**Background**
A regional electricity grid operator repairs lines in steep country. Crews now carry insulators, tools and rope to the pylons on foot. The operator is tendering for a heavy-lift hexacopter drone that takes these loads up and inspects the line by camera. Two people bring it in a van.

**Goals**
- Carry 32 kg of cargo, with a take-off mass of 55 kg at most.
- Give 160 N of peak thrust at each rotor for gusts and climb.
- Hover at 55 kg on 8 kW or less, for 7 minutes, with a fifth of the charge left.
- Land level at 1 m/s with full cargo and stay straight.
- Aim the camera 150° to each side, straight down and 25° up, at 100°/s, and keep the horizon level in a 35° bank.
- Be made ready, and have its batteries changed, by hand without tools.

**Constraints**
- Wheelbase 1,925 mm, rotor to opposite rotor, to suit the operator's transport and test stands.
- Stowed, the main body fits a 900 mm cube. If anything is taken off it, that is at most 1,250 mm long.
- The operator's cargo fittings clamp to two 12 mm round bars at 144 mm centres.
- Supply of 44.4 V nominal, for the existing chargers.
- The camera is supplied: 320 g, 74 x 64 x 58 mm plus lens, with two M3 threads 30 mm apart in its base.
- Radio control, live video and satellite position.
- Work in rain, from −10 to +40 °C.
- 150 aircraft a year, at a tender price of about €20,000 each with one set of batteries.
- The maker has machining, sheet and tube work, welding, plastics moulding and forming, composite laminating, printing, casting and electronics assembly, in house or at regular suppliers.

The designer's answer:

**What 55 kg asks of each rotor**

A hover at 55 kg takes 55 × 9.81 / 6 = 90 N per rotor, and the peak is 160 N. The rotor stands 653 mm out from the arm's joint, so the joint sees 59 N m in hover and 104 N m at peak. The cargo leaves 55 − 32 = 23 kg for the aircraft. I budget 22.9 kg with batteries and camera.

**Propeller, motor and battery**

The wheelbase, with arms that rise 7°, puts neighbouring propeller hubs about 959 mm apart. A 32-inch propeller leaves some 147 mm between tips. A 30-inch one would need about 32/30 of the power, 8.5 kW, which breaks the limit. I estimate 180 A for the hover: 180 × 44.4 = 8.0 kW.

Each propeller bolts straight onto a 100 rpm/V outrunner, so there is no gearbox to carry or service. The estimated hover torque at 55 kg is 3.7 N m. A motor with a 20 mm long stator gives 3.5 N m continuously, which is 5 % too little. So the stator is 24 mm long, on the same diameter to fit the pods. By estimate that gives 3.5 × 24 / 20 = 4.2 N m continuously, 14 % above the hover, and 6.5 N m at peak. The six motors weigh 0.6 kg more for it.

Four six-cell 16 Ah packs, two in series and two in parallel, give 44.4 V and 32 Ah. With a fifth kept back that is 32 × 0.8 / 180 h = 8.5 minutes. Two packs would give half of that.

**Getting it into the van**

Folding arms would stay attached, but each reaches 732 mm past its joint. Laid sideways from a joint at 318 mm radius, it ends 798 mm from the centre, and the package is 1.6 m across. So the arms plug in.

An aluminium spigot, 50 mm across, enters its socket by 60 mm. It has 0.08 mm of play, which is 0.08 / 60 × 653 = 0.9 mm at the rotor. A 3 mm pin takes the twist and stands at a different angle for each direction of rotation, so an arm cannot go into a socket of the wrong hand. Two over-centre latches hold each arm home. Each pulls through two springs of 19.5 N/mm, squeezed 3 mm: 117 N. A plug inside the joint makes the electrical connection, and its body half floats 0.5 mm so that it carries no arm load.

**A cheap shell and where the bending goes**

Carbon lay-up would be the lightest and stiffest choice for body and arms. But a shell and six arms make 1,050 laid-up bodies a year, and the price does not bear that handwork. The shell is therefore rotation-moulded PA6, closed and in one piece, with a 3 mm wall. The process needs only a simple mould, but it leaves the inside uneven, so no close fit is asked of that face. Epoxy paste 1 mm thick beds the sockets and the upper feet of their bulkheads.

Nylon creeps, so the shell must not be the main path for the arms' bending. Each socket sits in an injection-moulded bulkhead of PA6-GF30. This ties into a 2 mm laminate floor plate below and a 2 mm aluminium ring on the rim, 158 mm apart. At peak thrust each tie carries 160 × 0.77 / 0.158 = 780 N. Thrust pushes the ring inward and pulls the floor plate outward, and the six arms balance each other through both.

**Arms from one pair of moulds**

At 900 arms a year an injection mould pays. One upper and one lower half, of PA6-GF30 with 1.6 mm walls, serve all six places. Their lapped seam is bonded round a carbon tube, 50 mm across, 1 mm thick and 380 mm long. The tube covers the highly stressed inner half of the arm, and is much stiffer than the nylon round it. I estimate a 10 mm rise at the rotor at 160 N and a first mode near 17 Hz, both to be tested.

The pod is open on top round the motor. The motor's bell sheds most of the rain, and its fan draws air up through a vented cover underneath. The speed controller's fins stand in the outside air.

**Landing without loading the belly**

The cargo rails could hang from the belly. In a 1 m/s touchdown I estimate 4.3 kN on the skids, or 78 m/s² at 55 kg. The cargo alone would then pull 32 × 78 = 2.5 kN on the nylon. Instead the rails hang under two bent leg hoops of 20 x 2 mm tube, so on the ground the cargo's load goes through the hoops' clamps into the legs and misses the belly. The belly presses on the two gear beams only with the body and arms, about 24 kg: 24 × 78 / 2 = 0.9 kN each.

In 6061-T6 the hoops would yield at an estimated 4.4 kN, hardly above the touchdown. So they are of 7075-T6, bent soft and then hardened, and yield at 4.4 × 503 / 276 = 8.0 kN in a level landing.

The beams' M5 screws would lose their preload if they clamped nylon. Aluminium spacers through the belly make the clamped stack all metal. At 3.5 N m a screw pulls 3.5 / (0.2 × 0.005) = 3.5 kN.

The operator's fittings fix the rails at 12 mm. As a tube with a 1.5 mm wall, a rail has a section modulus of 116 mm³. Half the cargo at the middle of the 390 mm span gives 157 × 390 / 4 / 116 = 132 MPa. Touchdown at 1 m/s makes that 132 × 78 / 9.81 = 1,050 MPa, twice what even 7075-T6 (503 MPa) bears. The rails are therefore solid bars of 17-4PH stainless steel, aged to 1,000 MPa yield. Their section modulus is 170 mm³, so they see 1,050 × 116 / 170 = 716 MPa. They weigh 1.1 kg more than the tubes.

**Packs within reach, rain kept out**

The four packs lie in a square, and their corners reach 196.5 mm from the centre, so the opening has a radius of 199 mm. A screwed lid would need a tool. This one twists 8° on three hooks and locks with a sprung pin, squeezing a foam gasket. The hooks are unevenly spaced, so it goes on one way only. The keyholes are in the aluminium ring, which damp does not swell.

**A steady camera**

Three hollow-shaft motors drive pan, roll and tilt directly, since gears would add backlash. A balance error of 5 mm costs 0.32 × 9.81 × 0.005 = 0.016 N m, and each motor gives 0.1 N m. Stop screws end pan and roll before the leads wind up. On the low side of a 35° bank the horizon stands 35° up, so the tilt goes up to 40°. The camera and its lens stay within 68 mm of the gimbal's centre, and the pan arm passes 78 mm above it. The camera's lead runs along the tilt's axis and twists less than in the 90° down. The gimbal hangs from the rails on four rubber dampers, with two steel cords as a back-up.

**Wiring**

Each battery string has a 175 A fuse, a current sensor and keyed anti-spark plugs. It carries 90 A in hover and 204 A for seconds at full throttle. A round board on the floor feeds six outlets, one towards each arm. The arm's leads run inside it, with slack so that the pod cover can be let down. Satellite aerials and compasses sit on folding masts, away from the battery leads.

**Order of assembly and service**

Masts and aerial sockets go on the shell first, then wall ribs, spacers and floor plate, then bulkheads and rim ring. Their rivet holes are drilled through all layers together, so they line up whatever the moulding does. Sockets follow, then electronics, gimbal and landing gear, arms, batteries and lid. In service an arm comes off by hand. The battery deck lifts out with no wire attached, and a socket's plug comes out through its bore.

**Check against the brief**

- 32 kg within 55 kg: missed. The pieces add up to an estimated 28.7 kg, not 22.9 kg, so at 55 kg it carries about 26 kg. Nylon instead of carbon is only part of the reason (step 3).
- 160 N a rotor: just missed by estimate. It takes 3.7 × 160 / 90 = 6.6 N m, and the motor peaks at 6.5 N m. A longer stator must give more before release, and is then to be tested.
- 8 kW hover: 7.99 kW by estimate, with no margin; to be tested. Thinner air, at 40 °C or high on a slope, takes it over the limit, so a more efficient propeller or motor must be found. Motor heating is the weak spot (step 2).
- 7 minutes: 8.5 by estimate; to be tested, also at −10 °C, where the packs give less and may have to be warmed first.
- Touchdown at 1 m/s: level, it holds by estimate, with 4.3 kN on legs that yield at 8.0 kN, and 716 MPa in rails that yield at 1,000 MPa, even with the cargo at mid-rail; to be tested. A hard landing on one skid can still bend the legs, and the aircraft can then tip with its rotors turning (step 1).
- Camera: travel met from a level aircraft, with 170° each way, 90° down and 40° up. The 40° of roll covers a 35° bank when looking ahead, and the tilt's 40° reaches the horizon when looking sideways to the low side. To look 25° above the horizon there would take 35 + 25 = 60°, where the camera would see only the belly. Straight to the side an arm, 70 mm wide and some 430 mm from the gimbal's centre, hides about 9° of that horizon. Whether the operator can do without these views is still to be asked. The 120°/s is to be tested. A clear view straight down is missed: the camera sees the cross tie unless the gimbal is slid forward, and for that its clips must be loosened with a hex key (step 4).
- By hand: met, for arms, lid, straps and battery plugs.
- Wheelbase: met, within 1 mm of 1,925 mm at the middle of the motors' height. The rotors lean in, so the propeller hubs are about 1,917 mm apart, 8 mm short; the operator must say whether the test stands take that.
- Stowage: met. The body is about 780 x 768 x 800 mm with its aerials up, and an arm with its propeller turned lengthwise is about 1,133 mm.
- Cargo bars: met, 12 mm at 144 mm.
- Supply: met in the aircraft, 44.4 V. The packs come out as 22.2 V each, so the existing chargers need a lead that joins two in series. It isn't in the model yet, and must be matched to the chargers' plugs and balancing.
- Camera mounting: met, on its two M3 threads.
- Radio, video and position: equipment fitted; range to be tested.
- Rain and temperature: to be tested. Damp swells the shell and shears the bonds of ring and floor plate; both are also riveted.
- Price: not costed; the list in step 3 must settle it. The moulded shell, the shared arm moulds and the laser-cut plates serve it.

**Next steps**

The model below doesn't have steps 2 to 4 yet. All four steps hold up its release.

1. Leg hoops: one skid alone bears less than half of the 8.0 kN, since the cross tie then pulls on an unloaded leg: work out the force of such a landing, drop-test it so with full cargo, and thicken the tube's wall if either shows that it bends.
2. Motors: lengthen the stator for 160 N a rotor, find a more efficient propeller or motor for thin air, and then test the motors' heat in a full-load hover at 40 °C.
3. Mass: at least 28.7 − 23 = 5.7 kg must go. The nylon shell and arms weigh only about 4 kg together, so carbon there is not enough, and other parts must get lighter too; a list of masses and costs must first show that this saves enough and that the price bears carbon after all.
4. Gimbal: clamp it ahead of the cross tie for good, but where the safety button in the belly stays within reach, and work out its leads and the balance.

design.py (build123d, millimetres) builds the pieces and their assembly, and ends with product, the parts list, where each made piece names the folder of its shop programs. Its other words: bodies: what moves as one, the first standing still; joins: how the copies of a body hold; joints: a tree, each at 0 in the pose drawn; stops: copies that meet at the end of a range; followers: pushed along until they touch; springs: their two ends; cables: drawn only; order: each copy with the way it comes from, and how far; show: about six seconds of the product at work; carries: the load of its use; yearly: how many are made in a year; spec: the ratings, loads, sizes and flows of such a product; drives: what moves each axis; tools: tool points with their payload; balances: it walks, flies, swims or balances. Part 1 of 5:

FILE: design.py
"""Heavy-lift hexacopter: a closed body, six plug-in arms, braced skids, payload rails and a three-axis camera gimbal. The nose is +y."""

import functools
import math

from build123d import *


# ---------------------------------------------------------------- sizes

WHEELBASE = 1925
ARM_ANGLES = (120, 60, 0, 300, 240, 180)  # motors 1 to 6, clockwise from the front left
RED_ARMS = 2  # the first two
DIHEDRAL = 7
PROP_ANGLES = (-2, -60, 83, 54, 47, -50)  # where each propeller stands, from its arm
BOND = 0.15  # glue line
SHEET = 2
CLEAR = {3: 3.4, 4: 4.5, 5: 5.5}  # clearance holes
PITCH = {3: 0.5, 4: 0.7, 5: 0.8, 6: 1.0, 12: 0.75}
CLINCH = {4: (5.4, 7.9), 5: (6.4, 8.7)}  # clinch nuts: hole, body
PIN_SEAT = 2.97  # reamed, for a pressed pin 3 m6

BELLY_Z = 483
SHELL_WALL = 3
HULL_R, HULL_ARC, WAIST_H, RIM_H, HULL_EDGE = 246, 160, 80, 161, 6
JOINT_R, JOINT_H = 318, 73.5  # middle of a stub's end
ROOT_D, STUB_FLARE = 70, 84
OPENING_R = 199
FLOOR_H = SHELL_WALL
GROMMET_AT, GROMMET_HOLE, GROMMET_SLEEVE = (0, 128), 12, (8.5, 1, 6)  # it also lets the barometer breathe
BUTTON_AT, BUTTON_D, BUTTON_NUT = (34, 156), 12, (14, 2)  # the autopilot's lit safety button

LID_R, LID_CROWN, LID_EDGE, LID_SLOPE, LID_WALL = 221.5, 440, 40, 80, 1.4
DOME_R, DOME_ROOT, LID_HOLE = 202.5, 2, 3.6  # the dome ends in a flat flange, which is bonded to the ring with elastic glue and bolted to it by the hooks
LID_RING_R = 201
RIM_RING_R = 220
RIM_EDGE = 0.3  # chamfer of the ring's outline and opening, on both faces
GASKET_R, GASKET_W, GASKET_T, GASKET_SQUEEZE = 219.5, 4, 3, 0.9  # skinned EPDM foam, 10 kPa at this squeeze
HOOK_R, HOOK_ANGLES, LID_TWIST = 208.5, (11, 131, 256), 8  # no two gaps are alike, so that the lid goes on only where its pin locks
HOOK_NECK, HOOK_LAND, HOOK_HEAD, HOOK_RAMP, HOOK_COLLAR, HOOK_PLAY = 5, 7.6, 11, 1.1, 1.5, 0.3  # the cone under the head draws the lid down
LOCK_R, LOCK_ANGLE, LOCK_TAB, LOCK_PIN, LOCK_LIFT, LOCK_THREAD, LOCK_BUSH = 234, 90, 10, 3, 4, 6, (8, 6)
STUD_HEAD_H, STUD_RELIEF, STUD_SLOT = 1.8, 1.5, (1, 0.8)
HOOK_NECK_L, HOOK_THREAD_L, HOOK_WASHER = GASKET_T - GASKET_SQUEEZE + SHEET, 9, (7, 3.2, 0.5)
LID_H = RIM_H + HOOK_NECK_L

ARM_WALL, ROOT_L, NECK_D, NECK_BLEND = 1.6, 44, 50, 40
SPAR_D, SPAR_WALL, SPAR_L, SPAR_RIBS, SPAR_RIB_T, SPAR_RIB_ROOT = 50, 1, 380, (48, 160, 260, 335, 383), (0.9, 1.5), 0.6
LAP_RUNS, LAP_H, LAP_T, LAP_PLAY = ((54, 188), (212, 516)), 2, 0.7, 0.1  # the halves' stepped seam
LAP_KEYS, LAP_KEY_L, SEAM_LEAN = ((200, LAP_PLAY), (528, 0.5)), 12, 5  # place and end play of the seam's two keys; their length and the lean of their ends
GATE_L, GATE_ROOM = 7, 0.6  # each gate's stub lies in a pocket of the other half, which the seam's epoxy fills before painting
POD_CORNER = (ARM_WALL / 2, 2)  # inside and outside radius where the wall turns into the motor's well and the cover's recess
ARM_PEG_D, ARM_PEG_HOLE, CUFF_PEG_X, PLATE_PEGS = 4, 4.1, 23.5, ((44, 60), (44, 270))  # moulded pegs set the spigot and the motor plate
POD_R, POD_ARC, POD_TOP, POD_BOTTOM, POD_CROWN, POD_EDGE = 79, 68, 38, -36, 14, 10
WELL_R, WELL_DRAFT, LEDGE_R, MOTOR_Z = 50.5, 2, 41, 10
COVER_R, COVER_T, COVER_Z, PORT_R = 44.5, 1.5, -33, 41
COVER_SCREWS, COVER_VENTS = (28, 50), ((37.5, 20, 4), (35, 30, 6))  # vents fore and aft, and at the sides: radius, length, width
DRAIN_R, DRAIN_D = 57, 3  # the pod's lowest point, so that no rain runs down the arm
PAD_L, PAD_W, PAD_Z = 33, 12, 35.4  # seat of a latch
DOWEL_Y, DOWEL_D, DOWEL_L = 75, 3, 10  # they line up the halves
PLATE_R, PLATE_T, PLATE_EYE, PLATE_VENT, PLATE_VENT_R = 49, 3, 24, GROMMET_HOLE, 33

# Motor, 80 x 24 stator, 36 slots, 42 poles
MOTOR_D, MOTOR_H, MOTOR_FOOT, MOTOR_PCD = 92, 47, (50, 8), 40
STATOR_D, STACK, SLOTS, POLES, AIR_GAP, MAGNET_T = 80, (12, 36), 36, 42, 0.5, 3.5
SHAFT_D, BEARING_D, BEARING_W, BEARING_Z, TOWER_D = 15, 28, 7, (4, 29), 34  # 6902
ESC, ESC_FINS = (68, 36, 14), (58, 28, 5)
POD_X = round((WHEELBASE / 2 - JOINT_R) / math.cos(math.radians(DIHEDRAL)) + (MOTOR_Z + MOTOR_H / 2) * math.tan(math.radians(DIHEDRAL)))

# Propeller, 32 x 11 inches: radius, chord, angle, thickness, leading edge ahead of the axis, rise
BLADE = ((14, 34, 0, 8.8, 17, 0), (50, 31, 11, 8.5, 16, 1), (90, 51, 21, 6.5, 20, 1.5), (130, 68, 20, 5.5, 23, 1.5), (190, 65, 15, 4.8, 24, 2),
         (260, 52, 11.5, 3.8, 20, 3), (330, 36, 9, 2.8, 14, 3.5), (380, 22, 7.5, 2, 7, 4), (406, 8, 7, 1, -1, 4))
HUB_D, HUB_T, PROP_PCD, PILOT_D, CLAMP_D, CLAMP_T = 44, 10, 23, 10, 36, 3

# Arm joint
SPIGOT_D, SPIGOT_L, SPIGOT_PLAY, TUBE_WALL, FLANGE_T, CUFF_L, CUFF_BORE = 50, 60, 0.08, 1.5, 6, 40, 63
THROAT_D, THROAT_L, THROAT_RUN = 44, 8, 20
STUB_BOND = 1  # the inside of a rotation moulding is uneven: nothing is fitted to it, and epoxy paste fills this gap
SPAR_SEATS = (13, 36)  # the cuff grips the spar up to the first, and from the second
CUFF_D = ROOT_D - 2 * ARM_WALL - 2 * BOND
SOCKET_L, SOCKET_D, SOCKET_COLLAR = 78, ROOT_D - 2 * SHELL_WALL - 2 * STUB_BOND, 16
BULKHEAD_FRONT, BULKHEAD_WALL, BULKHEAD_WEB, BULKHEAD_LIP, BULKHEAD_BACK, BULKHEAD_INSET = -32, 2.4, 3.6, 28, 199, 5.5
BULKHEAD_FLANGE, BULKHEAD_BLEND, BULKHEAD_FILLET, BULKHEAD_KNEE = 11, 22, 1.2, 84  # the flanges' width, the blends of the web's back edge, the fillet to the web, and where the back flange starts
FOOT_BLENDS = (20, 4)  # from the lower and the upper foot into the flange
SEAT_CORNER, SOCKET_NOSE = BULKHEAD_WALL / 2, 1  # the round at the bottom of the socket's seat, and the socket's chamfer that clears it
BULKHEAD_RUN_OUT = (-92, -67, 5.6)  # under the sleeve the flange narrows, so that the two make no lump: from, to, and its last width
BULKHEAD_KEY, KEY_RUN = (176, 190), 25  # a key under the lower foot runs along a slot of the floor plate, to its end
BULKHEAD_FEET, BULKHEAD_FOOT, BULKHEAD_RIVETS = ((174, 196), (200, 216)), (44, 3.6), ((185, 208), 26)  # on the floor plate and under the rim: radii; width and thickness; radii and pitch
# The rivets' holes are drilled at assembly, through all their layers at once, from pilot holes in the rim's ring and in the belly
FRAME_RIVET_D, FRAME_RIVET_HOLE, FRAME_RIVET_PILOT, FRAME_RIVET_HEAD, DRAFT = 4, 4.1, 2.5, 7.5, 0.6
SEAL_CORD, SEAL_D, SEAL_W, SEAL_AT = 1.5, 52.4, 2, 11
KEY_D, KEY_L, KEY_R, KEY_OUT, KEY_HOLE = 3, 26, 28.3, 17, 3.1  # the key enters 6 mm before the plug
KEY_ANGLES, CODING_L = (65, 115), 6  # for clockwise and anticlockwise arms; a short pin blanks the spigot's other hole
CARRIER_D, PLUG_BODY, PLUG_FLANGE, PLUG_TAIL, PLUG_PINS, PLUG_PIN_D = 48, (22, 12), (30, 16, 2), 8, 11, 4.5
PLUG_FLOAT, PLUG_BEVEL, NOTCH_W, NOTCH_DEEP = 0.5, 3, 6, SHEET + 0.3
CARRIER_SCREWS, SHOULDER_SCREW, CARRIER_INSERT, INSERT_BOSS = ((0, 18.5), (0, -18.5)), ((7, 1.8), (4, 2.5), (3, 4.5)), (4, 5), (9, 9)  # DIN 923: head, shoulder, thread; diameters and lengths
KEEPER_X, KEEPER_D, KEEPER_THREAD_L, KEEPER_NECK_D, KEEPER_HEAD, KEEPER_THROW = -6, 6, 5.5, 5, 9, 0.4
LEAD_IN = 0.5

# Draw latch 50 x 22; shut, the lever lies on its stop under a sprung safety catch, 15 degrees past dead centre. Its wire bail pulls through two coil springs of 19.5 N/mm each:
# 117 N shut, 123 N over dead centre, with 3 mm of travel left
LATCH_L, LEVER_W, LATCH_T, LATCH_WIRE, LATCH_PIN, LATCH_HOLE = 50, 12, 1, 2.5, 2.5, 3.2
LATCH_REACH, LATCH_PIVOT_Z, LATCH_BAIL_Z, LATCH_NOSE, LATCH_THROW, LATCH_TAIL, LATCH_HOLES = 20, 6.2, 6.4, 4.8, 6, 27, (8, 22)
BAIL_LEGS, BAIL_BEND, BAIL_NUT, TRUNNION_D, TRUNNION_EYE, LATCH_PLAY = 17.6, 3, (5, 3.5), 3, (5, 3.2), 0.02
SPRING_D, SPRING_WIRE, SPRING_COILS, SPRING_FREE, SPRING_FITTED = 5, 1, 9, 15, 12
CATCH_AT, CATCH_PIN, CATCH_W, CATCH_SLOT, CATCH_SWING = (-13, 4), 2, 4, (-21, -13.9), 16
LATCH_X = KEEPER_X - KEEPER_NECK_D / 2 + LATCH_REACH - LATCH_WIRE
KEEPER_NECK = ((ROOT_D - SOCKET_D) / 2 - 0.5, (ROOT_D - SOCKET_D) / 2 + LATCH_WIRE + 0.15)  # from, to; the bail seats in the corner under the head
BAIL_LIFT, KEEPER_LIFT, KEEPER_TURN = 1.25, 0.55, 18  # the upper bail lies on the start of the flare, and its keeper is set to suit
RIVET_D, RIVET_HOLE, RIVET_GRIP = 3, 3.1, PAD_Z + LATCH_T - CUFF_BORE / 2 + 0.05

# Inner structure
RIB_ANGLES = range(30, 390, 60)
FLOOR_R, FLOOR_WAIST, FLOOR_SPOKE = 182, 136, 26  # the plate is bedded in elastic polyurethane, and riveted at the arms
WALL_RIB_R, WALL_RIB_W = 206, 52
FLOOR_RIB_R, FLOOR_TAB = 152, (158, 174)
RING_R, RING_H, RING_TAB = (174, 196), 48, (180, 186)
DECK_R, DECK_WINDOW, DECK_SCREW_R = 196, 140, 186
DECK_TOP = RING_H + 2 * SHEET
PACK, PACK_AT = (190, 76, 62), 134  # 6 cells, 16 Ah
STRAP_W, STRAP_T = 20, 1.2
PANEL_W, PANEL_T, PANEL_WINDOW, POST_FLATS, POST_TAP, POST_SINK = DECK_WINDOW - 4, 3, (36, 56), 5.5, 8, 6.72
PACK_PLUG, PACK_POLES, PACK_PIN, PACK_SHROUD, PACK_BEVEL = (40, 20, 34), 18, 10, (16, 1.5), 5  # QS10-S; shroud: depth, wall
PACK_PLUG_AT, PACK_SOCKET_H, UNIT_TAIL = (33, 49), 19, 7.5
SENSOR, SENSOR_X = (18, 10, 17), 31
FUSE_X, FUSE_BODY, FUSE_H, FUSE_POLES = 53, (54, 20), 14, 30  # MIDI fuse: bolts 30 apart
DECK_EAR, DECK_EAR_T = 4.5, 4
LOOM_SADDLE = (8, 19, 20)
BOARD_R, BOARD_T, BOARD_AT, BOARD_POST, BOARD_HOLES = 46, 3, (0, -98), 8, 36
OUTLET = (21, 10.5, 14)  # XT90: across, high, long
POST_ANGLES = (30, 150, 270)
BATTERY_PADS, CONVERTER_PLUG, SENSE_PLUG = (18, 14), (23, 10), (0, 36)  # on the board
LEAD_DRILL, OUTLET_DRILL, OUTLET_PINS_R = 5.6, 4.7, 36
LOOM_H, SIGNAL_H, LOW_LEAD_H = 32, 35, 28  # heights at which the cables cross the bay
PAD_T = 2  # foam tape
CONVERTER = ((44, 24, 13), (1, 0, 3, 0))
AVIONICS = {  # size; sockets in the rear, right, front and left face; place
    "Autopilot": ((40, 58, 17), (6, 5, 3, 4), (0, 0)),
    "Data radio": ((48, 68, 21), (1, 2, 1, 1), (87, 56)),
    "Control receiver": ((26, 46, 14), (1, 1, 0, 2), (-104, 38)),
    "Satellite receiver": ((38, 56, 14), (1, 0, 2, 0), (-42, 84)),
    "Converter 5 V": (*CONVERTER, (-88, -24)),
    "Converter 12 V": (*CONVERTER, (88, -24)),
}
SOCKET_DEPTH = 3

# Landing gear. The sleeves are firm closed-cell EPDM sponge, 150 kPa at a quarter's squeeze: a level touchdown at 1 m/s with the rated load gives 3.7 to 4.3 kN, and the hoops bear 8 to 9 kN
GEAR_D, GEAR_WALL, TIE_WALL, SKID_D, SKID_WALL = 20, 2, 1.5, 18, 1.5  # hoops and braces, the cross tie, the skids
HOOP_Y, HOOP_Z, HOOP_BEND, LEG_SPLAY = 195, 461, 85, 21.5
SKID_X, SLEEVE_D = 369, 30
SKID_Z = SLEEVE_D / 2
SKID_TAIL, SLEEVE_JOINT, SKID_KNEE, SKID_NOSE, SKID_RISE, SKID_BEND = -308, 36, 274, 88, 22, 72
BRACE_Z = 126
FOOT_D, FOOT_FROM, FOOT_FLOOR, FOOT_TOP, FOOT_PIN, FOOT_PIN_D, FOOT_PLAY, SLEEVE_HOLE = 24, 4, 21, 44, 34, 3, 0.1, 10
FOOT_PIN_WALL, FOOT_PIN_CHAMFER, FOOT_PIN_SLOT = 0.6, 0.6, 0.36  # ISO 8752
FOOT_NECK, FOOT_NECK_TOP = 22, 17  # where it passes the sleeve
TEE_WALL, TEE_RUN, TEE_STEM, TEE_GAP, TEE_BOSS, TEE_BOSS_D, TEE_BOSS_H, TEE_PILOT_H, TEE_SEAT = 2.5, 19, 34, 0.3, 15.5, 9, 3.2, 10, 10.5
TEE_SCREWS = ((TEE_BOSS, TEE_BOSS), (9, -TEE_BOSS))  # beside the stem and behind the run, so that a tee is screwed on both sides
TEE_PEG, PEG_D, PEG_HOLE = 25, 5.8, 6
CORE_D, CORE_L = 14.7, 16  # it keeps a skid's screw from crushing the tube
BEAM_W, BEAM_T, BEAM_SCREWS = 20, 8, (-50, -17, 17, 50)
SADDLE_L, SADDLE_W, SADDLE_SCREW, SADDLE_TAP, SADDLE_GAP, EAR_T = 20, 40, 14.5, 14, 0.4, 11
SADDLE_OFFSET = 5  # a cap's screws lie this far inboard of its middle and the rail this far outboard, so that a driver passes the rail
CAP_H, CAP_L, CAP_W, CAP_SINK = 20, 24, 15, (9.5, 5.3)
DOUBLER = (124, 20, 2)
LIMITER_D, LIMITER_BORE, LIMITER_EDGE = 10, 5.3, 0.2  # an M5 round spacer passes the belly at each beam screw
LIMITER_L = SHELL_WALL + STUB_BOND  # it stands proud of the thickest skin, so that the screw, at 3.5 N m, clamps only metal
BRACE_X = SKID_X - (BRACE_Z - SKID_Z) * math.tan(math.radians(LEG_SPLAY))

RAIL_D, RAIL_X, RAIL_FROM, RAIL_TO = 12, 72, -415, 345  # solid bars, aged to 1,000 MPa yield
RAIL_EDGE = 0.4  # chamfer of both ends
CLIP_T, CLIP_R, CLIP_H, CLIP_W, CLIP_LUG, CLIP_SLIT, CLIP_SCREW = CAP_W, 9.5, 14, 14, (12, 17), 2, 13  # a clip's foot bears on its cap's whole width, since the loaded rail pries it
CLIP_THREAD = 5  # in the foot; the hanger screws are of class 10.9 or better
RAIL_Z = HOOP_Z - CAP_H - CLIP_H
SADDLE_X, CLIP_BORE = RAIL_X - SADDLE_OFFSET, RAIL_D + 0.1
CROSS_W, CROSS_EYE = 11, 11

# Gimbal
GIMBAL_AT = (0, 10, 280)
GIMBAL_CLIP_Y, DAMPERS = 45, (84, 60)
DAMPER_D, DAMPER_H, DAMPER_HOLE = 18, 15, 8
G_MOTOR_D, G_MOTOR_H, G_MOTOR_PCD, G_MOTOR_BORE, G_MOTOR_TAP = 42, 24, 20, 7, 5
G_SHEET, G_BEND, G_WIDTH, G_EYE = 3, 4, 32, 8
PAN_TUBE, PAN_WALL, PAN_CORNER, PAN_BEND, PAN_END, PAN_PLUG = (12, 25), 1.5, 2, 48, 19, (1.5, 6)  # the pan arm is a box tube: depth and width; a plug's cap and shank
PAN_DRIVER, PAN_SPANNER = 6.5, 9  # holes in its outer wall, for the screws inside
PAN_BACK, YOKE_LEFT, YOKE_RIGHT, CRADLE_RIGHT, CRADLE_FLOOR = 80, -58, 59, 54, -32  # inner faces
IDLER_D, IDLER_BEARING, DRIVER_HOLE = 3, 7, 6  # bearing 683
IDLER_SEAT = IDLER_BEARING + 0.03  # for retaining compound
CAMERA, CAMERA_X, CAMERA_BACK, LENS, CAMERA_SCREWS = (74, 64, 58), 11.5, -34, (46, 28), 30
CONTROL_BOX = ((50, 50, 14), (0, 0, 5, 0))
PAN_STOP_R, ROLL_STOP_R, ROLL_STOP_L = 26, 23.5, 30  # stop screws meet at 173 degrees of pan and 42 of roll; the yoke itself stops the tilt
HANGER_Z = RAIL_Z - CLIP_H - SHEET  # underside of the gimbal's top plate
PAN_Z = HANGER_Z - DAMPER_H - SHEET - G_MOTOR_H - GIMBAL_AT[2]  # top of the pan arm
YOKE_BACK = PAN_BACK - G_MOTOR_H - G_SHEET
CRADLE_LEFT = YOKE_LEFT + G_MOTOR_H + G_SHEET

# Masts and aerials
MAST_X, MAST_PIVOT_H, MAST_FOOT, MAST_CHEEK_R, MAST_SEAT_ANGLE, MAST_LEAD = 245, 157, (26, 24), 9, 45, 8
MAST_LUG, MAST_LUG_TURN, MAST_LUG_SHARE = (10, 7), 16, 0.65  # a lug at each side of the foot: diameter and height; its place round the stub and up the flare
RIVET_NUT, RIVET_NUT_HEAD, RIVET_NUT_BULGE = (5, 8.5), (6, 0.4), (7, 1)  # M3, as set: diameters and lengths
MAST_LEAD_D, MAST_LEAD_H, MAST_TUBE_Z = 4.5, 14.5, 18  # the holes pass a lead with its MMCX plug
COMPASS, COMPASS_Z, COMPASS_Y = (7, 2.4, 18), 48, -2.8  # on a tongue inside each mast, far from the battery leads
TONGUE, MAST_EYE, WASHER, WASHER_ROOM = (14, 12), 4.4, (13, 2), 1.65  # the squeezed rubber washer holds the mast with about 0.6 N m; the screw sets it
MAST_D, MAST_WALL, MAST_SOCKET, MAST_TOP = 12, 1, (20, 10, 31), 94
SEAT_D, SEAT_T, SEAT_COLLAR, SEAT_RECESS, SEAT_SCREW_Z = 26, 4, (19, 8), 13, -4.6
HELIX_D, HELIX_L = 20, 66
WHIP_AT, WHIP_L, WHIP_LEAN, SMA_D, SMA_HOLE, SMA_NUT = (177, 124), 208, 6, 6.35, 6.5, (8, 2)  # SMA bulkhead, 1/4-36 UNS
PITCH[SMA_D] = 0.706
SEAT_FLOOR = SEAT_T - SMA_NUT[1] - SHELL_WALL  # the socket's flange and the tube's end bear here

LOW, HIGH = (Align.CENTER, Align.CENTER, Align.MIN), (Align.CENTER, Align.CENTER, Align.MAX)
MOTOR_BOLTS = [(MOTOR_PCD / 2 * x, MOTOR_PCD / 2 * y) for x, y in ((1, 0), (0, 1), (-1, 0), (0, -1))]


# ---------------------------------------------------------------- helpers


def sin(degrees):
    return math.sin(math.radians(degrees))


def cos(degrees):
    return math.cos(math.radians(degrees))


def tan(degrees):
    return math.tan(math.radians(degrees))


def polar(r, degrees):
    return r * cos(degrees), r * sin(degrees)


def corners(length, width):
    return [(x * length / 2, y * width / 2) for x, y in ((1, 1), (-1, 1), (-1, -1), (1, -1))]


def ears(body):
    return [(side * (body[0] / 2 + DECK_EAR), 0) for side in (1, -1)]


def bolt_square(pcd):
    return [polar(pcd / 2, a) for a in range(45, 360, 90)]


def facing(point, way):
    """A place whose z points the given way."""
    return Plane(point, z_dir=way).location


def turned(*profile):
    """A solid of revolution about z, from (radius, z) corners."""
    with BuildPart(mode=Mode.PRIVATE) as solid:
        with BuildSketch(Plane.XZ):
            Polygon(*profile, align=None)
        revolve(axis=Axis.Z)
    return solid.part


def keyed(size, bevel, grown=0):
    """A plug's outline; the two bevelled corners at its minus pole let it go in one way only."""
    with BuildSketch(mode=Mode.PRIVATE) as outline:
        Rectangle(size[0] + 2 * grown, size[1] + 2 * grown)
        chamfer(outline.vertices().group_by(Axis.X)[0], bevel + 2 * grown * tan(22.5))
    return outline.sketch


def plate(outline, thickness):
    with BuildPart(mode=Mode.PRIVATE) as flat:
        extrude(outline, amount=thickness, dir=(0, 0, 1))
    return flat.part


def tube(d, wall, length):
    with BuildPart(mode=Mode.PRIVATE) as piece:
        Cylinder(d / 2, length, align=LOW)
        Hole(d / 2 - wall, length)
    return piece.part


def swept_tube(path, d, bore):
    with BuildPart(mode=Mode.PRIVATE) as piece:
        with BuildSketch(Plane(path @ 0, z_dir=path % 0)):
            Circle(d / 2)
            Circle(bore / 2, mode=Mode.SUBTRACT)
        sweep(path=path)
    return piece.part


def bore(place, d, depth):
    """What a drill takes out, entering at a place against its z."""
    return Solid.make_cylinder(d / 2, depth, Plane(place * Rot(180, 0, 0)))


def pointed_bore(place, d, depth):
    """The same, with the drill's point."""
    return place * turned((0, 0), (d / 2, 0), (d / 2, -depth), (0, -depth - d / 2 / tan(59)))


# ---------------------------------------------------------------- body shell and lid

STUBS = [Rot(0, 0, a) * Pos(JOINT_R, 0, JOINT_H) * Rot(0, -DIHEDRAL, 0) for a in ARM_ANGLES]
ALONG_ARM = Rot(0, 90, 0)  # lays a turned piece along the arm
SOCKET_UP = ALONG_ARM * Rot(0, 0, 90)
OVER_UNDER = (Rot(0, 0, 0), Rot(180, 0, 0))
SIDES = (Rot(0, 0, 0), Rot(0, 0, 180))
WHIP_SPOTS = corners(2 * WHIP_AT[0], 2 * WHIP_AT[1])


def flare_centre(side):
    """Radius and height of the middle of the flare's arc, above (1) or below (-1) a stub."""
    along, up = Vector(cos(DIHEDRAL), sin(DIHEDRAL)), Vector(-sin(DIHEDRAL), cos(DIHEDRAL))
    start = Vector(JOINT_R, JOINT_H) + up * side * (ROOT_D / 2 + STUB_FLARE)
    off = start - Vector(HULL_R - HULL_ARC, WAIST_H)
    return start - along * (off.dot(along) - math.sqrt((HULL_ARC + STUB_FLARE) ** 2 - off.dot(up) ** 2))


def mast_seat():
    """The place on the flare above a side stub where the mast's foot stands; its z points out of the shell."""
    centre, out = flare_centre(1), Vector(cos(MAST_SEAT_ANGLE), 0, sin(MAST_SEAT_ANGLE))
    return Plane(Vector(centre.X, 0, centre.Y) - out * STUB_FLARE, x_dir=(0, 1, 0), z_dir=out).location


def flare_seat(turn, share):
    """A place on a side stub's flare, turn degrees round from the top and a share of the way from stub to hull; its z points out of the shell."""
    stub = STUBS[ARM_ANGLES.index(0)]
    along, start = Plane(stub).x_dir, (stub * Rot(turn, 0, 0) * Pos(0, 0, ROOT_D / 2 + STUB_FLARE)).position
    centre = start
    for _ in range(4):  # the flare's ball rolls along the stub until it meets the hull
        arc = Vector(centre.X, centre.Y).normalized() * (HULL_R - HULL_ARC) + Vector(0, 0, WAIST_H)
        ahead = (start - arc).dot(along)
        centre = start - along * (ahead - math.sqrt((HULL_ARC + STUB_FLARE) ** 2 - (start - arc).length ** 2 + ahead ** 2))
    out = ((start - stub.position).normalized() * (1 - share) + (centre - arc).normalized() * share).normalized()
    return facing(centre - out * STUB_FLARE, out)


MAST_SEAT = mast_seat()
MAST_LUGS = [flare_seat(side * MAST_LUG_TURN, MAST_LUG_SHARE) for side in (1, -1)]


@functools.cache
def hull(inset=0, past=0):
    """The body as one solid, its skin set in by inset and its stubs run on by past."""
    with BuildPart(mode=Mode.PRIVATE) as body:
        with BuildSketch(Plane.XZ.rotated((0, 0, 30))):
            with Locations((HULL_R - HULL_ARC, WAIST_H)):
                Circle(HULL_ARC - inset)
            with Locations((0, WAIST_H)):
                Rectangle(HULL_R + 1, 1.6 * HULL_ARC, align=(Align.MIN, Align.CENTER), mode=Mode.INTERSECT)
        revolve(axis=Axis.Z)
        with Locations(*[stub * Pos(past, 0, 0) * Rot(0, -90, 0) for stub in STUBS]):
            Cylinder(ROOT_D / 2 - inset, JOINT_R - OPENING_R + past, align=LOW)
        fillet(body.edges().filter_by(GeomType.BSPLINE), STUB_FLARE + inset)
        with Locations((0, 0, inset)):
            Box(3 * JOINT_R, 3 * JOINT_R, RIM_H - 2 * inset, align=LOW, mode=Mode.INTERSECT)
        fillet(body.faces().filter_by(Plane.XY).edges(), HULL_EDGE - inset)
    return body.part


def hook_slots(width, short=0):
    with BuildSketch(mode=Mode.PRIVATE) as slots:
        for a in HOOK_ANGLES:
            SlotArc(CenterArc((0, 0), HOOK_R, a + short, LID_TWIST - short, mode=Mode.PRIVATE), width)
    return slots.sketch


def hook_ways():
    """Room in the shell's rim for the hooks' heads."""
    return hook_slots(HOOK_HEAD + 3)


def rivet_spots(level):
    """The bulkheads' rivets, in the belly (0) or the rim (1)."""
    radii, pitch = BULKHEAD_RIVETS
    return [tuple(Vector(radii[level], side * pitch / 2).rotate(Axis.Z, a))[:2] for a in ARM_ANGLES for side in (1, -1)]


def shell_holes():
    """Place, diameter and depth of each plain hole that is drilled in the jig."""
    belly = [(x, y * HOOP_Y, LIMITER_D + 2 * BOND) for x in BEAM_SCREWS for y in (1, -1)] + [(*at, SMA_HOLE) for at in WHIP_SPOTS] + [(*GROMMET_AT, GROMMET_HOLE), (*BUTTON_AT, BUTTON_D + 0.2)]
    holes = [(facing((x, y, 0), (0, 0, -1)), d, SHELL_WALL + 1) for x, y, d in belly]
    holes += [(stub * flip * Pos(KEEPER_X, 0, ROOT_D / 2), KEEPER_D + 0.5, SHELL_WALL + 1) for stub in STUBS for flip in OVER_UNDER]
    return holes + [(side * place, d, SHELL_WALL + 2) for side in SIDES for place, d in ((MAST_SEAT * Pos(MAST_LEAD, 0, 0), MAST_LEAD_D), *[(lug, RIVET_NUT[0]) for lug in MAST_LUGS])]


def make_body_shell():
    with BuildPart() as shell:
        add(hull())
        add(hull(SHELL_WALL, 1), mode=Mode.SUBTRACT)
        with BuildSketch(Plane.XY.offset(RIM_H)):
            Circle(OPENING_R)
            add(hook_ways())
        extrude(amount=-SHELL_WALL - 1, mode=Mode.SUBTRACT)
        add([bore(place * Pos(0, 0, 1), d, depth + 1) for place, d, depth in shell_holes()], mode=Mode.SUBTRACT)
        with Locations(*at(rivet_spots(1), RIM_H)):
            Cylinder(FRAME_RIVET_HOLE / 2, SHELL_WALL + 1, align=HIGH, mode=Mode.SUBTRACT)
        for spots, d, head in ((rivet_spots(0), FRAME_RIVET_HOLE, FRAME_RIVET_HEAD), (PANEL_POSTS, CLEAR[3], POST_SINK)):  # these rivets and screws lie flush, and are white
            with Locations(*[facing((x, y, 0), (0, 0, -1)) for x, y in spots]):
                CounterSinkHole(d / 2, head / 2, SHELL_WALL + 1, 90)
    return shell.part


def lock_tab(*angles):
    """It stands out from a ring, round the places of the lock's pin."""
    with BuildSketch(mode=Mode.PRIVATE) as tab:
        with Locations(Rot(0, 0, sum(angles) / len(angles))), Locations((LOCK_R + LOCK_TAB, 0)):
            RectangleRounded(LOCK_R + 2 * LOCK_TAB - OPENING_R - 5, 2 * LOCK_TAB + LOCK_R * math.radians(angles[-1] - angles[0]), LOCK_TAB - 1, align=(Align.MAX, Align.CENTER))
    return tab.sketch


def rim_ring_blank():
    with BuildSketch(mode=Mode.PRIVATE) as ring:
        Circle(RIM_RING_R)
        add(lock_tab(LOCK_ANGLE, LOCK_ANGLE + LID_TWIST))
        Circle(OPENING_R, mode=Mode.SUBTRACT)
        add(hook_slots(HOOK_NECK + 2 * HOOK_PLAY, math.degrees((HOOK_PLAY - 0.1) / HOOK_R)), mode=Mode.SUBTRACT)  # the slot's end stops the hook
        entries = [polar(HOOK_R, a + LID_TWIST) for a in HOOK_ANGLES]
        for spots, d in ((entries, HOOK_HEAD + 2 * HOOK_PLAY), (rivet_spots(1), FRAME_RIVET_HOLE), ([polar(LOCK_R, LOCK_ANGLE)], LOCK_PIN + 0.8)):
            with Locations(*spots):
                Circle(d / 2, mode=Mode.SUBTRACT)
    return plate(ring.sketch, SHEET)


def handled_edges(face):
    """A ring's outline and its opening."""
    return face.outer_wire(), face.inner_wires().sort_by(SortBy.LENGTH)[-1]


def make_rim_ring():
    """It takes the six arms' thrust at the top of the body, and has the lid's keyholes and the hole for its lock."""
    with BuildPart() as ring:
        add(rim_ring_blank())
        chamfer([edge for face in ring.faces().filter_by(Plane.XY) for wire in handled_edges(face) for edge in wire.edges()], RIM_EDGE)
    return ring.part


def dome(inset=0, past=0, under=0):
    """The lid as a solid: a crown, a tighter edge and the flange, which runs on by past and stands on a base that is under deep."""
    edge_centre = Vector(DOME_R - LID_EDGE * sin(LID_SLOPE), LID_WALL - LID_EDGE * cos(LID_SLOPE))
    knee = math.degrees(math.asin(edge_centre.X / (LID_CROWN - LID_EDGE)))
    crown_centre = edge_centre - Vector(sin(knee), cos(knee)) * (LID_CROWN - LID_EDGE)
    slope = math.degrees(math.acos((LID_EDGE * cos(LID_SLOPE) - inset) / (LID_EDGE - inset)))
    with BuildPart(mode=Mode.PRIVATE) as solid:
        with BuildSketch(Plane.XZ) as section:
            with BuildLine():
                edge = CenterArc(edge_centre, LID_EDGE - inset, 90 - slope, slope - knee)
                crown = CenterArc(crown_centre, LID_CROWN - inset, 90 - knee, knee)
                Polyline(crown @ 1, (0, -under), (LID_R + past + under * tan(30), -under), (LID_R + past, LID_WALL - inset), edge @ 0)
            make_face()
            fillet(section.vertices().sort_by_distance(edge @ 0)[0], DOME_ROOT + inset)
        revolve(axis=Axis.Z)
    return solid.part


HOOK_SPOTS = [polar(HOOK_R, a) for a in HOOK_ANGLES]


def make_lid():
    with BuildPart() as lid:
        add(dome())
        add(dome(LID_WALL, 1, 1), mode=Mode.SUBTRACT)
        with Locations(*[(x, y, LID_WALL) for x, y in HOOK_SPOTS]):
            Hole(LID_HOLE / 2, LID_WALL)
    return lid.part


def make_lid_ring():
    """Its tab carries the lock, and is the grip by which the lid is turned."""
    with BuildSketch() as ring:
        Circle(LID_R)
        add(lock_tab(LOCK_ANGLE))
        Circle(LID_RING_R, mode=Mode.SUBTRACT)
        with Locations(*HOOK_SPOTS):
            Circle(3.2 / 2, mode=Mode.SUBTRACT)
        with Locations(polar(LOCK_R, LOCK_ANGLE)):
            Circle(LOCK_BUSH[0] / 2 + 0.1, mode=Mode.SUBTRACT)
    return plate(ring.sketch, SHEET)


def make_lock_bush():
    """Its flange lies under the lid's ring on z = 0."""
    r, high = LOCK_BUSH[0] / 2, LOCK_BUSH[1]
    return turned((LOCK_THREAD / 2, -0.8), (r + 1.5, -0.8), (r + 1.5, 0), (r, 0), (r, high), (LOCK_THREAD / 2, high))


def make_lock_body():
    """Its hexagon bears on z = 0; the spring lies in its chamber."""
    with BuildPart() as body:
        with BuildSketch():
            RegularPolygon(8 / 2, 6, major_radius=False)
        extrude(amount=12)
        Cylinder(LOCK_THREAD / 2, LOCK_BUSH[1], align=HIGH)
        Hole(LOCK_PIN / 2 + 0.03, 12)
        with Locations((0, 0, 1)):
            Cylinder(2.6, LOCK_LIFT + 2, align=LOW, mode=Mode.SUBTRACT)
    return body.part


def make_lock_pin():
    r, tip = LOCK_PIN / 2, -LOCK_BUSH[1] - HOOK_NECK_L - 0.5
    return turned((0, tip), (r - 0.4, tip), (r, tip + 0.4), (r, 1), (2.5, 1), (2.5, 3), (r, 3), (r, 12.2), (4.5, 12.2), (4.5, 18), (7, 21), (7, 24), (6, 25), (0, 25))


def make_hook_washer():
    return tube(HOOK_WASHER[0], (HOOK_WASHER[0] - HOOK_WASHER[1]) / 2, HOOK_WASHER[2])


def make_lid_gasket():
    return tube(2 * GASKET_R, GASKET_W, GASKET_T)


def stud_head(d, z):
    """Corners of a head that stands on z."""
    return (d / 2, z), (d / 2, z + STUD_HEAD_H - LEAD_IN), (d / 2 - LEAD_IN, z + STUD_HEAD_H), (0, z + STUD_HEAD_H)


def make_lid_hook():
    """Its collar lies against the lid's ring on z = 0; the M3 thread is below."""
    r, root = 3 / 2, 3 / 2 - 0.7 * PITCH[3]
    with BuildPart() as hook:
        add(turned((0, -HOOK_THREAD_L), (r - LEAD_IN, -HOOK_THREAD_L), (r, LEAD_IN - HOOK_THREAD_L), (r, -STUD_RELIEF), (root, -STUD_RELIEF), (root, 0), (HOOK_HEAD / 2, 0),
                   (HOOK_HEAD / 2, HOOK_COLLAR), (HOOK_NECK / 2, HOOK_COLLAR), (HOOK_NECK / 2, HOOK_NECK_L), (HOOK_LAND / 2, HOOK_NECK_L), *stud_head(HOOK_HEAD, HOOK_NECK_L + HOOK_RAMP)))
        with Locations((0, 0, HOOK_NECK_L + HOOK_RAMP + STUD_HEAD_H)):
            Box(HOOK_HEAD + 1, *STUD_SLOT, align=HIGH, mode=Mode.SUBTRACT)
    return hook.part


def make_latch_keeper():
    """Its M6 thread enters the socket at z = 0. The neck is eccentric: a quarter turn either way sets the latch's pull, and thread locker keeps it."""
    r = KEEPER_D / 2
    with BuildPart() as keeper:
        add(turned((0, -KEEPER_THREAD_L), (r - 2 * LEAD_IN, -KEEPER_THREAD_L), (r, 2 * LEAD_IN - KEEPER_THREAD_L), (r, KEEPER_NECK[1]), *stud_head(KEEPER_HEAD, KEEPER_NECK[1])))
        with BuildSketch(Plane.XY.offset(KEEPER_NECK[0])):
            Circle(KEEPER_HEAD / 2)
            with Locations((0, KEEPER_THROW)):
                Circle(KEEPER_NECK_D / 2, mode=Mode.SUBTRACT)
        extrude(amount=KEEPER_NECK[1] - KEEPER_NECK[0], mode=Mode.SUBTRACT)
        with Locations((0, 0, KEEPER_NECK[1] + STUD_HEAD_H)):
            Box(KEEPER_HEAD + 1, *STUD_SLOT, align=HIGH, mode=Mode.SUBTRACT)
    return keeper.part


# ---------------------------------------------------------------- arms


def arm_radius(x):
    """Even over the cuff, then tapered to the neck."""
    return ROOT_D / 2 - (ROOT_D - NECK_D) / 2 * max(x - ROOT_L, 0) / (POD_X - POD_R - ROOT_L)


@functools.cache
def arm_form(inset=0, past=0):
    """Tube and pod as one solid, the skin set in by inset and the root run on by past."""
    with BuildPart(mode=Mode.PRIVATE) as form:
        with BuildSketch(Plane.XZ.shift_origin((POD_X, 0, 0))) as section:
            with Locations((POD_R - POD_ARC, 0)):
                Circle(POD_ARC - inset)
            Rectangle(POD_R + 1, 1.8 * POD_ARC, align=(Align.MIN, Align.CENTER), mode=Mode.INTERSECT)
        revolve(axis=Axis((POD_X, 0, 0), (0, 0, 1)))
        with Locations(SOCKET_UP):
            add(turned((0, -past), *[(arm_radius(x) - inset, x) for x in (-past, ROOT_L, POD_X)], (0, POD_X)))
        fillet(form.edges().filter_by(GeomType.BSPLINE), NECK_BLEND + inset)
        with Locations((0, 0, POD_BOTTOM + inset)):
            Box(4 * POD_X, 4 * POD_R, POD_TOP - POD_BOTTOM - 2 * inset, align=LOW, mode=Mode.INTERSECT)
        flats = form.faces().filter_by(Plane.XY).sort_by(Axis.Z)
        fillet(flats[-1].edges(), POD_CROWN - inset)
        fillet(form.faces().filter_by(Plane.XY).sort_by(Axis.Z)[0].edges(), POD_EDGE - inset)
    return form.part


def motor_well(grown=0):
    """The hollow on top of the pod in which the motor stands."""
    floor = MOTOR_Z + ARM_WALL - grown
    foot = WELL_R - (POD_TOP - MOTOR_Z) * tan(WELL_DRAFT) + grown
    with BuildPart(mode=Mode.PRIVATE) as well:
        with Locations((POD_X, 0, floor)):
            Cone(foot, foot + 2 * POD_TOP * tan(WELL_DRAFT), 2 * POD_TOP, align=LOW)
    return well.part


def cover_recess(grown=0):
    """The round of its corner centres the cover."""
    foot = COVER_R + POD_CORNER[0] + grown
    with BuildPart(mode=Mode.PRIVATE) as recess:
        with Locations((POD_X, 0, COVER_Z + grown)):
            Cone(foot + 0.6, foot, 10, align=HIGH)
    return recess.part


def arm_solid(side, inset=0, past=0):
    """The arm with the motor's well (side 1, the upper half) or the cover's recess (-1, the lower). With an inset, it is the room inside."""
    inner, outer = POD_CORNER
    shift = (outer - inner) * inset / ARM_WALL
    with BuildPart(mode=Mode.PRIVATE) as solid:
        add(arm_form(inset, past))
        add(motor_well(inset) if side > 0 else cover_recess(inset), mode=Mode.SUBTRACT)
        floor, mouth = solid.edges(Select.LAST).filter_by(GeomType.CIRCLE).sort_by(Axis.Z)[::side]
        fillet(floor, inner + shift)
        fillet(mouth, outer - shift)
    return solid.part


def dowel_bosses(side):
    with BuildPart(mode=Mode.PRIVATE) as bosses:
        with Locations(*[Pos(POD_X, y, 0) * OVER_UNDER[side < 0] for y in (DOWEL_Y, -DOWEL_Y)]):
            Cone(DOWEL_D - 0.3, DOWEL_D, POD_TOP - 4, align=LOW)
        add(arm_form(ARM_WALL / 2, 1), mode=Mode.INTERSECT)
    return bosses.part


def spar_ribs(side):
    """They cradle the spar, which so lines up the two halves."""
    with BuildPart(mode=Mode.PRIVATE) as ribs:
        for x in SPAR_RIBS:
            thin, thick = [t / 2 for t in SPAR_RIB_T]
            with BuildSketch(Plane.XZ):
                Polygon(*[(x + dx, side * z) for dx, z in ((-thin, 0.3), (thin, 0.3), (thick, ROOT_D / 2), (-thick, ROOT_D / 2))], align=None)
            extrude(amount=ROOT_D / 2, both=True)
        add(arm_form(ARM_WALL / 2, 1), mode=Mode.INTERSECT)
        with Locations(ALONG_ARM):
            Cylinder(SPAR_D / 2 + BOND, POD_X, align=LOW, mode=Mode.SUBTRACT)
    return ribs.part


def seam_lap(section, past=0):
    """Strips along both edges of the tube. section: corners, out from the wall's inside and up from the seam."""
    strips = []
    for start, end in LAP_RUNS:
        for side in (1, -1):
            ends = [Wire.make_polygon([(x, side * (arm_radius(x) - ARM_WALL + out), up) for out, up in section]) for x in (start - past, end + past)]
            strips.append(Solid.make_loft(ends, ruled=True))
    return strips


def seam_step(length, high, reach):
    """A step up from the seam, with leaning ends; it runs from the arm's middle toward +y."""
    with BuildPart(mode=Mode.PRIVATE) as step:
        with BuildSketch(Plane.XZ):
            Trapezoid(length, high, 90 - SEAM_LEAN, align=(Align.CENTER, Align.MIN))
        extrude(amount=-reach)
    return step.part


def seam_keys():
    """Here the lower half's wall rises into the upper's; the first key sets the two lengthwise."""
    return [Pos(x, 0, 0) * seam_step(LAP_KEY_L, LAP_H, ROOT_D) for x, _ in LAP_KEYS]

def seam_pockets(side, reach=ROOT_D):
    """The upper half takes the keys, with the gates on their tops; across the arm, the lower half takes the upper's gates."""
    if side > 0:
        return [Pos(x, 0, 0) * seam_step(LAP_KEY_L + 2 * end_play, LAP_H + GATE_ROOM, reach) for x, end_play in LAP_KEYS]
    return [Pos(x, 0, 0) * OVER_UNDER[1] * seam_step(GATE_L + 2, GATE_ROOM, reach) for x, _ in LAP_KEYS]


def arm_half(side):
    with BuildPart(mode=Mode.PRIVATE) as half:
        add(arm_solid(side))
        with BuildSketch(Plane.XY.offset(side * PAD_Z)):  # seat of the latch
            with Locations((LATCH_X + LATCH_TAIL + 1 - PAD_L / 2, 0)):
                RectangleRounded(PAD_L, PAD_W, 2)
        extrude(amount=-side * 2, taper=-10)
        add(arm_solid(side, ARM_WALL, 1), mode=Mode.SUBTRACT)
        keys = [half.part & key for key in seam_keys()]
        split(bisect_by=Plane.XY, keep=Keep.TOP if side > 0 else Keep.BOTTOM)
        add(dowel_bosses(side))
        add(spar_ribs(side))
        fillet(half.edges(Select.LAST).filter_by(lambda edge: abs((edge @ 0.5).Z) > SPAR_D / 2 + 1 and edge.length > SPAR_D), SPAR_RIB_ROOT)
        add(seam_pockets(side), mode=Mode.SUBTRACT)
        if side > 0:
            add(seam_lap([(-1, -1), (LAP_T + LAP_PLAY, -1), (LAP_T + LAP_PLAY, LAP_H + LAP_PLAY), (-1, LAP_H + LAP_PLAY)], 0.5), mode=Mode.SUBTRACT)
            with Locations((CUFF_PEG_X, 0, ROOT_D / 2 - ARM_WALL / 2), *[Pos(POD_X, 0, MOTOR_Z + ARM_WALL / 2) * Pos(*polar(*peg)) for peg in PLATE_PEGS]):
                Cone(ARM_PEG_D / 2 - 0.05, ARM_PEG_D / 2, ARM_WALL / 2 + 2.5, align=HIGH)
        else:
            add(seam_lap([(-0.2, -4.5), (LAP_T, -4.5), (LAP_T, LAP_H), (-0.1, LAP_H)]))
            add(keys)
        with Locations((POD_X, DOWEL_Y, 0), (POD_X, -DOWEL_Y, 0)):
            Hole(DOWEL_D / 2 + 0.05, DOWEL_L / 2 + 0.5)
        with Locations((POD_X, 0, MOTOR_Z if side > 0 else COVER_Z)):
            Cylinder(LEDGE_R if side > 0 else PORT_R, 3 * ARM_WALL, mode=Mode.SUBTRACT)
        with Locations(*[(LATCH_X + x, 0, side * PAD_Z) for x in LATCH_HOLES]):
            Hole(RIVET_HOLE / 2 + 0.1, 5)
        if side < 0:
            with Locations((POD_X - DRAIN_R, 0, POD_BOTTOM)):
                Hole(DRAIN_D / 2, 2 * ARM_WALL)
    return half.part


def make_arm_top():
    return arm_half(1)


def make_arm_bottom():
    return arm_half(-1)


def make_arm_spar():
    return tube(SPAR_D, SPAR_WALL, SPAR_L)


def spigot_profile():
    """Along z from the shoulder: the tube that slides into the socket below, the cuff that is bonded into the arm and round its spar above. The rivets are set in the room between the spar's two seats."""
    r, inner, seat = (SPIGOT_D - SPIGOT_PLAY) / 2, SPIGOT_D / 2 - TUBE_WALL, SPAR_D / 2 + BOND
    return [(CARRIER_D / 2, -SPIGOT_L), (r - 0.6, -SPIGOT_L), (r, 2 - SPIGOT_L), (r, 0), (CUFF_D / 2, 0), (CUFF_D / 2, CUFF_L - 1), (CUFF_D / 2 - 0.3, CUFF_L), (seat + LEAD_IN, CUFF_L), (seat, CUFF_L - LEAD_IN),
            (seat, SPAR_SEATS[1]), (CUFF_BORE / 2, SPAR_SEATS[1]), (CUFF_BORE / 2, SPAR_SEATS[0]), (seat, SPAR_SEATS[0]), (seat, FLANGE_T),
            (THROAT_D / 2, FLANGE_T), (THROAT_D / 2, -THROAT_L), (inner, -THROAT_RUN), (inner, SHEET - SPIGOT_L), (CARRIER_D / 2, SHEET - SPIGOT_L)]


KEY_SPOTS = [polar(KEY_R, a) for a in KEY_ANGLES]


def spigot_holes():
    """For the latches' rivets, and for the peg of the upper half."""
    holes = [(facing((side * ROOT_D / 2, 0, LATCH_X + x), (side, 0, 0)), RIVET_HOLE, 6) for side in (1, -1) for x in LATCH_HOLES]
    return holes + [(facing((-ROOT_D / 2, 0, CUFF_PEG_X), (-1, 0, 0)), ARM_PEG_HOLE, 6)]


def make_spigot():
    with BuildPart() as spigot:
        add(turned(*spigot_profile()))
        add([pointed_bore(*hole) for hole in spigot_holes()], mode=Mode.SUBTRACT)
        with Locations(*[facing((x, y, 0), (0, 0, -1)) for x, y in KEY_SPOTS]):
            CounterSinkHole(KEY_HOLE / 2, KEY_HOLE / 2 + LEAD_IN, SPAR_SEATS[0] + 1, 90)
        with Locations((SPIGOT_D / 2, 0, -SPIGOT_L)):  # it clocks the plug's carrier
            Box(NOTCH_W, NOTCH_W, SHEET, align=LOW, mode=Mode.SUBTRACT)
    return spigot.part


def socket_profile():
    """Along z from the mouth; the barrel is bonded into its bulkhead, the collar into the stub. The bore runs right through, so that the plug's carrier comes out by it."""
    r, outer, barrel = SPIGOT_D / 2, SOCKET_D / 2, SPIGOT_D / 2 + TUBE_WALL
    return [(r + 2 * LEAD_IN, 0), (outer, 0), (outer, LEAD_IN - SOCKET_COLLAR), (outer - LEAD_IN, -SOCKET_COLLAR), (barrel, -SOCKET_COLLAR), (barrel, SOCKET_NOSE - SOCKET_L), (barrel - SOCKET_NOSE, -SOCKET_L),
            (r, -SOCKET_L), (r, -SEAL_AT - SEAL_W), (SEAL_D / 2, -SEAL_AT - SEAL_W), (SEAL_D / 2, -SEAL_AT), (r, -SEAL_AT), (r, -2 * LEAD_IN)]


KEY_PILOT = (KEY_D - 0.2, KEY_L - KEY_OUT + 0.5)


def make_socket():
    """The seal's groove lies behind the keepers' holes."""
    with BuildPart() as socket:
        add(turned(*socket_profile()))
        add([bore(facing((side * SOCKET_D / 2, 0, KEEPER_X), (side, 0, 0)), KEEPER_D, 9) for side in (1, -1)], mode=Mode.SUBTRACT)  # M6
        with Locations(*KEY_SPOTS):
            Hole(PIN_SEAT / 2, KEY_L - KEY_OUT)
        add([pointed_bore(Pos(x, y, 0), *KEY_PILOT) for x, y in KEY_SPOTS], mode=Mode.SUBTRACT)
        with Locations((-SPIGOT_D / 2, 0, -SOCKET_L)):  # for the bulkhead's lug
            Box(NOTCH_W, NOTCH_W, NOTCH_DEEP, align=LOW, mode=Mode.SUBTRACT)
    return socket.part


BULKHEAD_SEAT = STUBS[ARM_ANGLES.index(0)] * SOCKET_UP
BULKHEAD_LEVELS = (FLOOR_H + SHEET, RIM_H - SHELL_WALL - STUB_BOND - BULKHEAD_FOOT[1])  # undersides of its feet


def bulkhead_bore():
    """The socket's seat, with draft, and the back wall that stops it, with two holes for the inserts of the plug's carrier."""
    r, back = SPIGOT_D / 2 + TUBE_WALL + BOND, -SOCKET_L - BULKHEAD_WALL
    mouth = r + (SOCKET_L + BULKHEAD_FRONT) * tan(DRAFT)
    with BuildPart(mode=Mode.PRIVATE) as seat:
        add(turned((0, back - 1), (BULKHEAD_LIP / 2, back - 1), (BULKHEAD_LIP / 2, -SOCKET_L), (r, -SOCKET_L), (mouth, BULKHEAD_FRONT), (mouth, BULKHEAD_FRONT + 1), (0, BULKHEAD_FRONT + 1)))
        fillet(seat.edges().filter_by(GeomType.CIRCLE).group_by(Axis.Z)[1].sort_by(SortBy.RADIUS)[-1], SEAT_CORNER)
        with Locations((0, CARRIER_D / 2 + 0.3, -SOCKET_L)):  # the lug that clocks the socket
            Box(NOTCH_W - 0.2, NOTCH_W, SHEET, align=(Align.CENTER, Align.MIN, Align.MIN), mode=Mode.SUBTRACT)
        with Locations(*[(x, y, -SOCKET_L) for x, y in CARRIER_SCREWS]):
            Cylinder(CARRIER_INSERT[0] / 2, CARRIER_INSERT[1] + 1.5, align=HIGH)
    return seat.part


def bulkhead_web(inset=0):
    """Drawn flat: x is the radius, y the height over the belly. Its outer edges run on from the feet in one curve, clear of the shell. With an inset, it is the panel between flanges and sleeve."""
    (low, high), toe, thick = BULKHEAD_LEVELS, BULKHEAD_FEET[0][0], BULKHEAD_FOOT[1]
    stub, reach = Pos(JOINT_R, JOINT_H) * Rot(0, 0, DIHEDRAL), SPIGOT_D / 2 + TUBE_WALL + BOND + BULKHEAD_WALL + 0.5
    top, back, front = high + thick - inset, BULKHEAD_BACK, BULKHEAD_FRONT - 2 + 4 * inset
    if inset:
        behind = [(back + inset, top), (back + inset, BULKHEAD_KNEE), (back - 2, BULKHEAD_KNEE - 3 * inset), (toe - 5, BULKHEAD_KNEE - 3 * inset), (toe - 5, low + inset)]
    else:
        behind = [(back, top), (back, low + thick + BULKHEAD_BLEND), (toe + 2, low + thick), (toe + 2, low)]
    with BuildSketch(mode=Mode.PRIVATE) as web:
        Polygon((JOINT_R, low + inset), (JOINT_R, top), *behind, align=None)
        with Locations(flare_centre(1), flare_centre(-1)):
            Circle(STUB_FLARE + BULKHEAD_INSET + inset, mode=Mode.SUBTRACT)
        with Locations(stub * Pos(front, 0)):
            Rectangle(2 * ROOT_D, 4 * ROOT_D, align=(Align.MIN, Align.CENTER), mode=Mode.SUBTRACT)
        fillet([web.vertices().group_by(Axis.Y)[end].sort_by(Axis.X)[-1] for end in (0, -1)], 2 * thick + 1 - inset)
        if inset:
            with Locations(stub * Pos(-SOCKET_L - 1, 0)):
                RectangleRounded(2 * SOCKET_L, 2 * reach, 0.5, align=(Align.MIN, Align.CENTER), mode=Mode.SUBTRACT)
            tips = [web.vertices().filter_by(lambda v: (v.Y - JOINT_H) * side > 0).sort_by(Axis.X)[-1] for side in (1, -1)]
            fillet([*tips, web.vertices().sort_by_distance(behind[0])[0]], BULKHEAD_FILLET + 0.1)
            fillet(web.vertices().sort_by_distance(behind[1])[0], BULKHEAD_BLEND)
        else:
            fillet(web.vertices().sort_by_distance(behind[1])[0], BULKHEAD_BLEND)
            with Locations(stub * Pos(-SOCKET_L, 0)):  # room for the plug and its leads
                RectangleRounded(40, BULKHEAD_LIP + 0.6, 12, mode=Mode.SUBTRACT)
    return web.sketch


def bulkhead_pocket():
    """It lies on one side of the web, which is in the xy plane."""
    with BuildPart(mode=Mode.PRIVATE) as pocket:
        extrude(bulkhead_web(BULKHEAD_FOOT[1]), amount=BULKHEAD_FLANGE, dir=(0, 0, 1), taper=-DRAFT)
        split(bisect_by=Plane.XY.offset(BULKHEAD_WEB / 2))
        fillet(pocket.faces().sort_by(Axis.Z)[0].edges(), BULKHEAD_FILLET)
    return pocket.part


def bulkhead_holes():
    return [(BULKHEAD_SEAT.inverse() * facing((r, side * BULKHEAD_RIVETS[1] / 2, z), (0, 0, way)), FRAME_RIVET_HOLE, BULKHEAD_FOOT[1] + 1)
            for r, z, way in zip(BULKHEAD_RIVETS[0], (BULKHEAD_LEVELS[0], BULKHEAD_LEVELS[1] + BULKHEAD_FOOT[1]), (-1, 1)) for side in (1, -1)]


def bulkhead_frame():
    """The flanged web with its feet, drawn like the web; each foot narrows into the flange."""
    (wide, thick), pocket = BULKHEAD_FOOT, bulkhead_pocket()
    with BuildPart(mode=Mode.PRIVATE) as feet:
        for (toe, heel), z, blend in zip(BULKHEAD_FEET, BULKHEAD_LEVELS, FOOT_BLENDS):
            with BuildSketch():
                Polygon((toe, z), (heel + blend, z), (heel + blend, z + thick), (toe - thick * tan(DIHEDRAL), z + thick), align=None)
            extrude(amount=wide / 2, both=True, taper=DRAFT)
            with BuildSketch(Plane.XZ.offset(1 - z)):
                for side in (1, -1):
                    with BuildLine():
                        start, end = (heel + blend, side * (BULKHEAD_FLANGE + 1) / 2), (heel, side * ((BULKHEAD_FLANGE + 1) / 2 + blend))
                        RadiusArc(start, end, side * blend)
                        Polyline(end, (heel + wide * tan(DRAFT), side * wide), (heel + blend + 1, side * wide), (heel + blend + 1, start[1]), start)
                    make_face()
            extrude(amount=-thick - 2, mode=Mode.SUBTRACT)
    with BuildPart(mode=Mode.PRIVATE) as frame:
        extrude(bulkhead_web(), amount=BULKHEAD_FLANGE / 2, both=True, taper=DRAFT)
        add([pocket, pocket.mirror(Plane.XY)], mode=Mode.SUBTRACT)
        add(feet.part)
        with Locations((sum(BULKHEAD_KEY) / 2, BULKHEAD_LEVELS[0])):
            Box(BULKHEAD_KEY[1] - BULKHEAD_KEY[0], 2 * (SHEET - 0.3), BULKHEAD_WEB)
    return frame.part


def bulkhead_moulding():
    outer, back = SPIGOT_D / 2 + TUBE_WALL + BOND + BULKHEAD_WALL, -SOCKET_L - BULKHEAD_WALL
    with BuildPart(mode=Mode.PRIVATE) as moulding:
        add(BULKHEAD_SEAT.inverse() * Plane.XZ.location * bulkhead_frame())
        start, end, width = BULKHEAD_RUN_OUT
        with BuildSketch(Plane.XZ):
            for side in (1, -1):
                Polygon(*[(side * x, z) for x, z in ((BULKHEAD_FLANGE / 2 + 0.2, start), (BULKHEAD_FLANGE, start), (BULKHEAD_FLANGE, 0), (width / 2, 0), (width / 2, end))][::side], align=None)
        extrude(amount=ROOT_D, mode=Mode.SUBTRACT)
        add(turned((0, back - 0.6), (outer, back + 0.6), (outer + 0.4, BULKHEAD_FRONT), (0, BULKHEAD_FRONT)))
        cove = 2 * BULKHEAD_FILLET
        with BuildSketch(Plane.XZ.offset(-CARRIER_SCREWS[0][1]), Plane.XZ.offset(outer - 0.2)):  # fillets from the web to the sleeve's back
            with Locations((0, back + 0.6)):
                Rectangle(BULKHEAD_WEB + 2 * cove, cove, align=(Align.CENTER, Align.MAX))
            with Locations((0, back + 0.6 - cove)), GridLocations(BULKHEAD_WEB + 2 * cove, 1, 2, 1):
                Circle(cove + 0.02, mode=Mode.SUBTRACT)
        extrude(amount=CARRIER_SCREWS[0][1] + 0.2 - outer)
        r, deep = INSERT_BOSS[0] / 2, INSERT_BOSS[1]
        with Locations(*[(x, y, -SOCKET_L) for x, y in CARRIER_SCREWS]):
            add(turned((0, 0), (r - 0.1, 0), (r - 0.3, 0.3 - deep), (0, -deep)))
        add(bulkhead_bore(), mode=Mode.SUBTRACT)
    return moulding.part
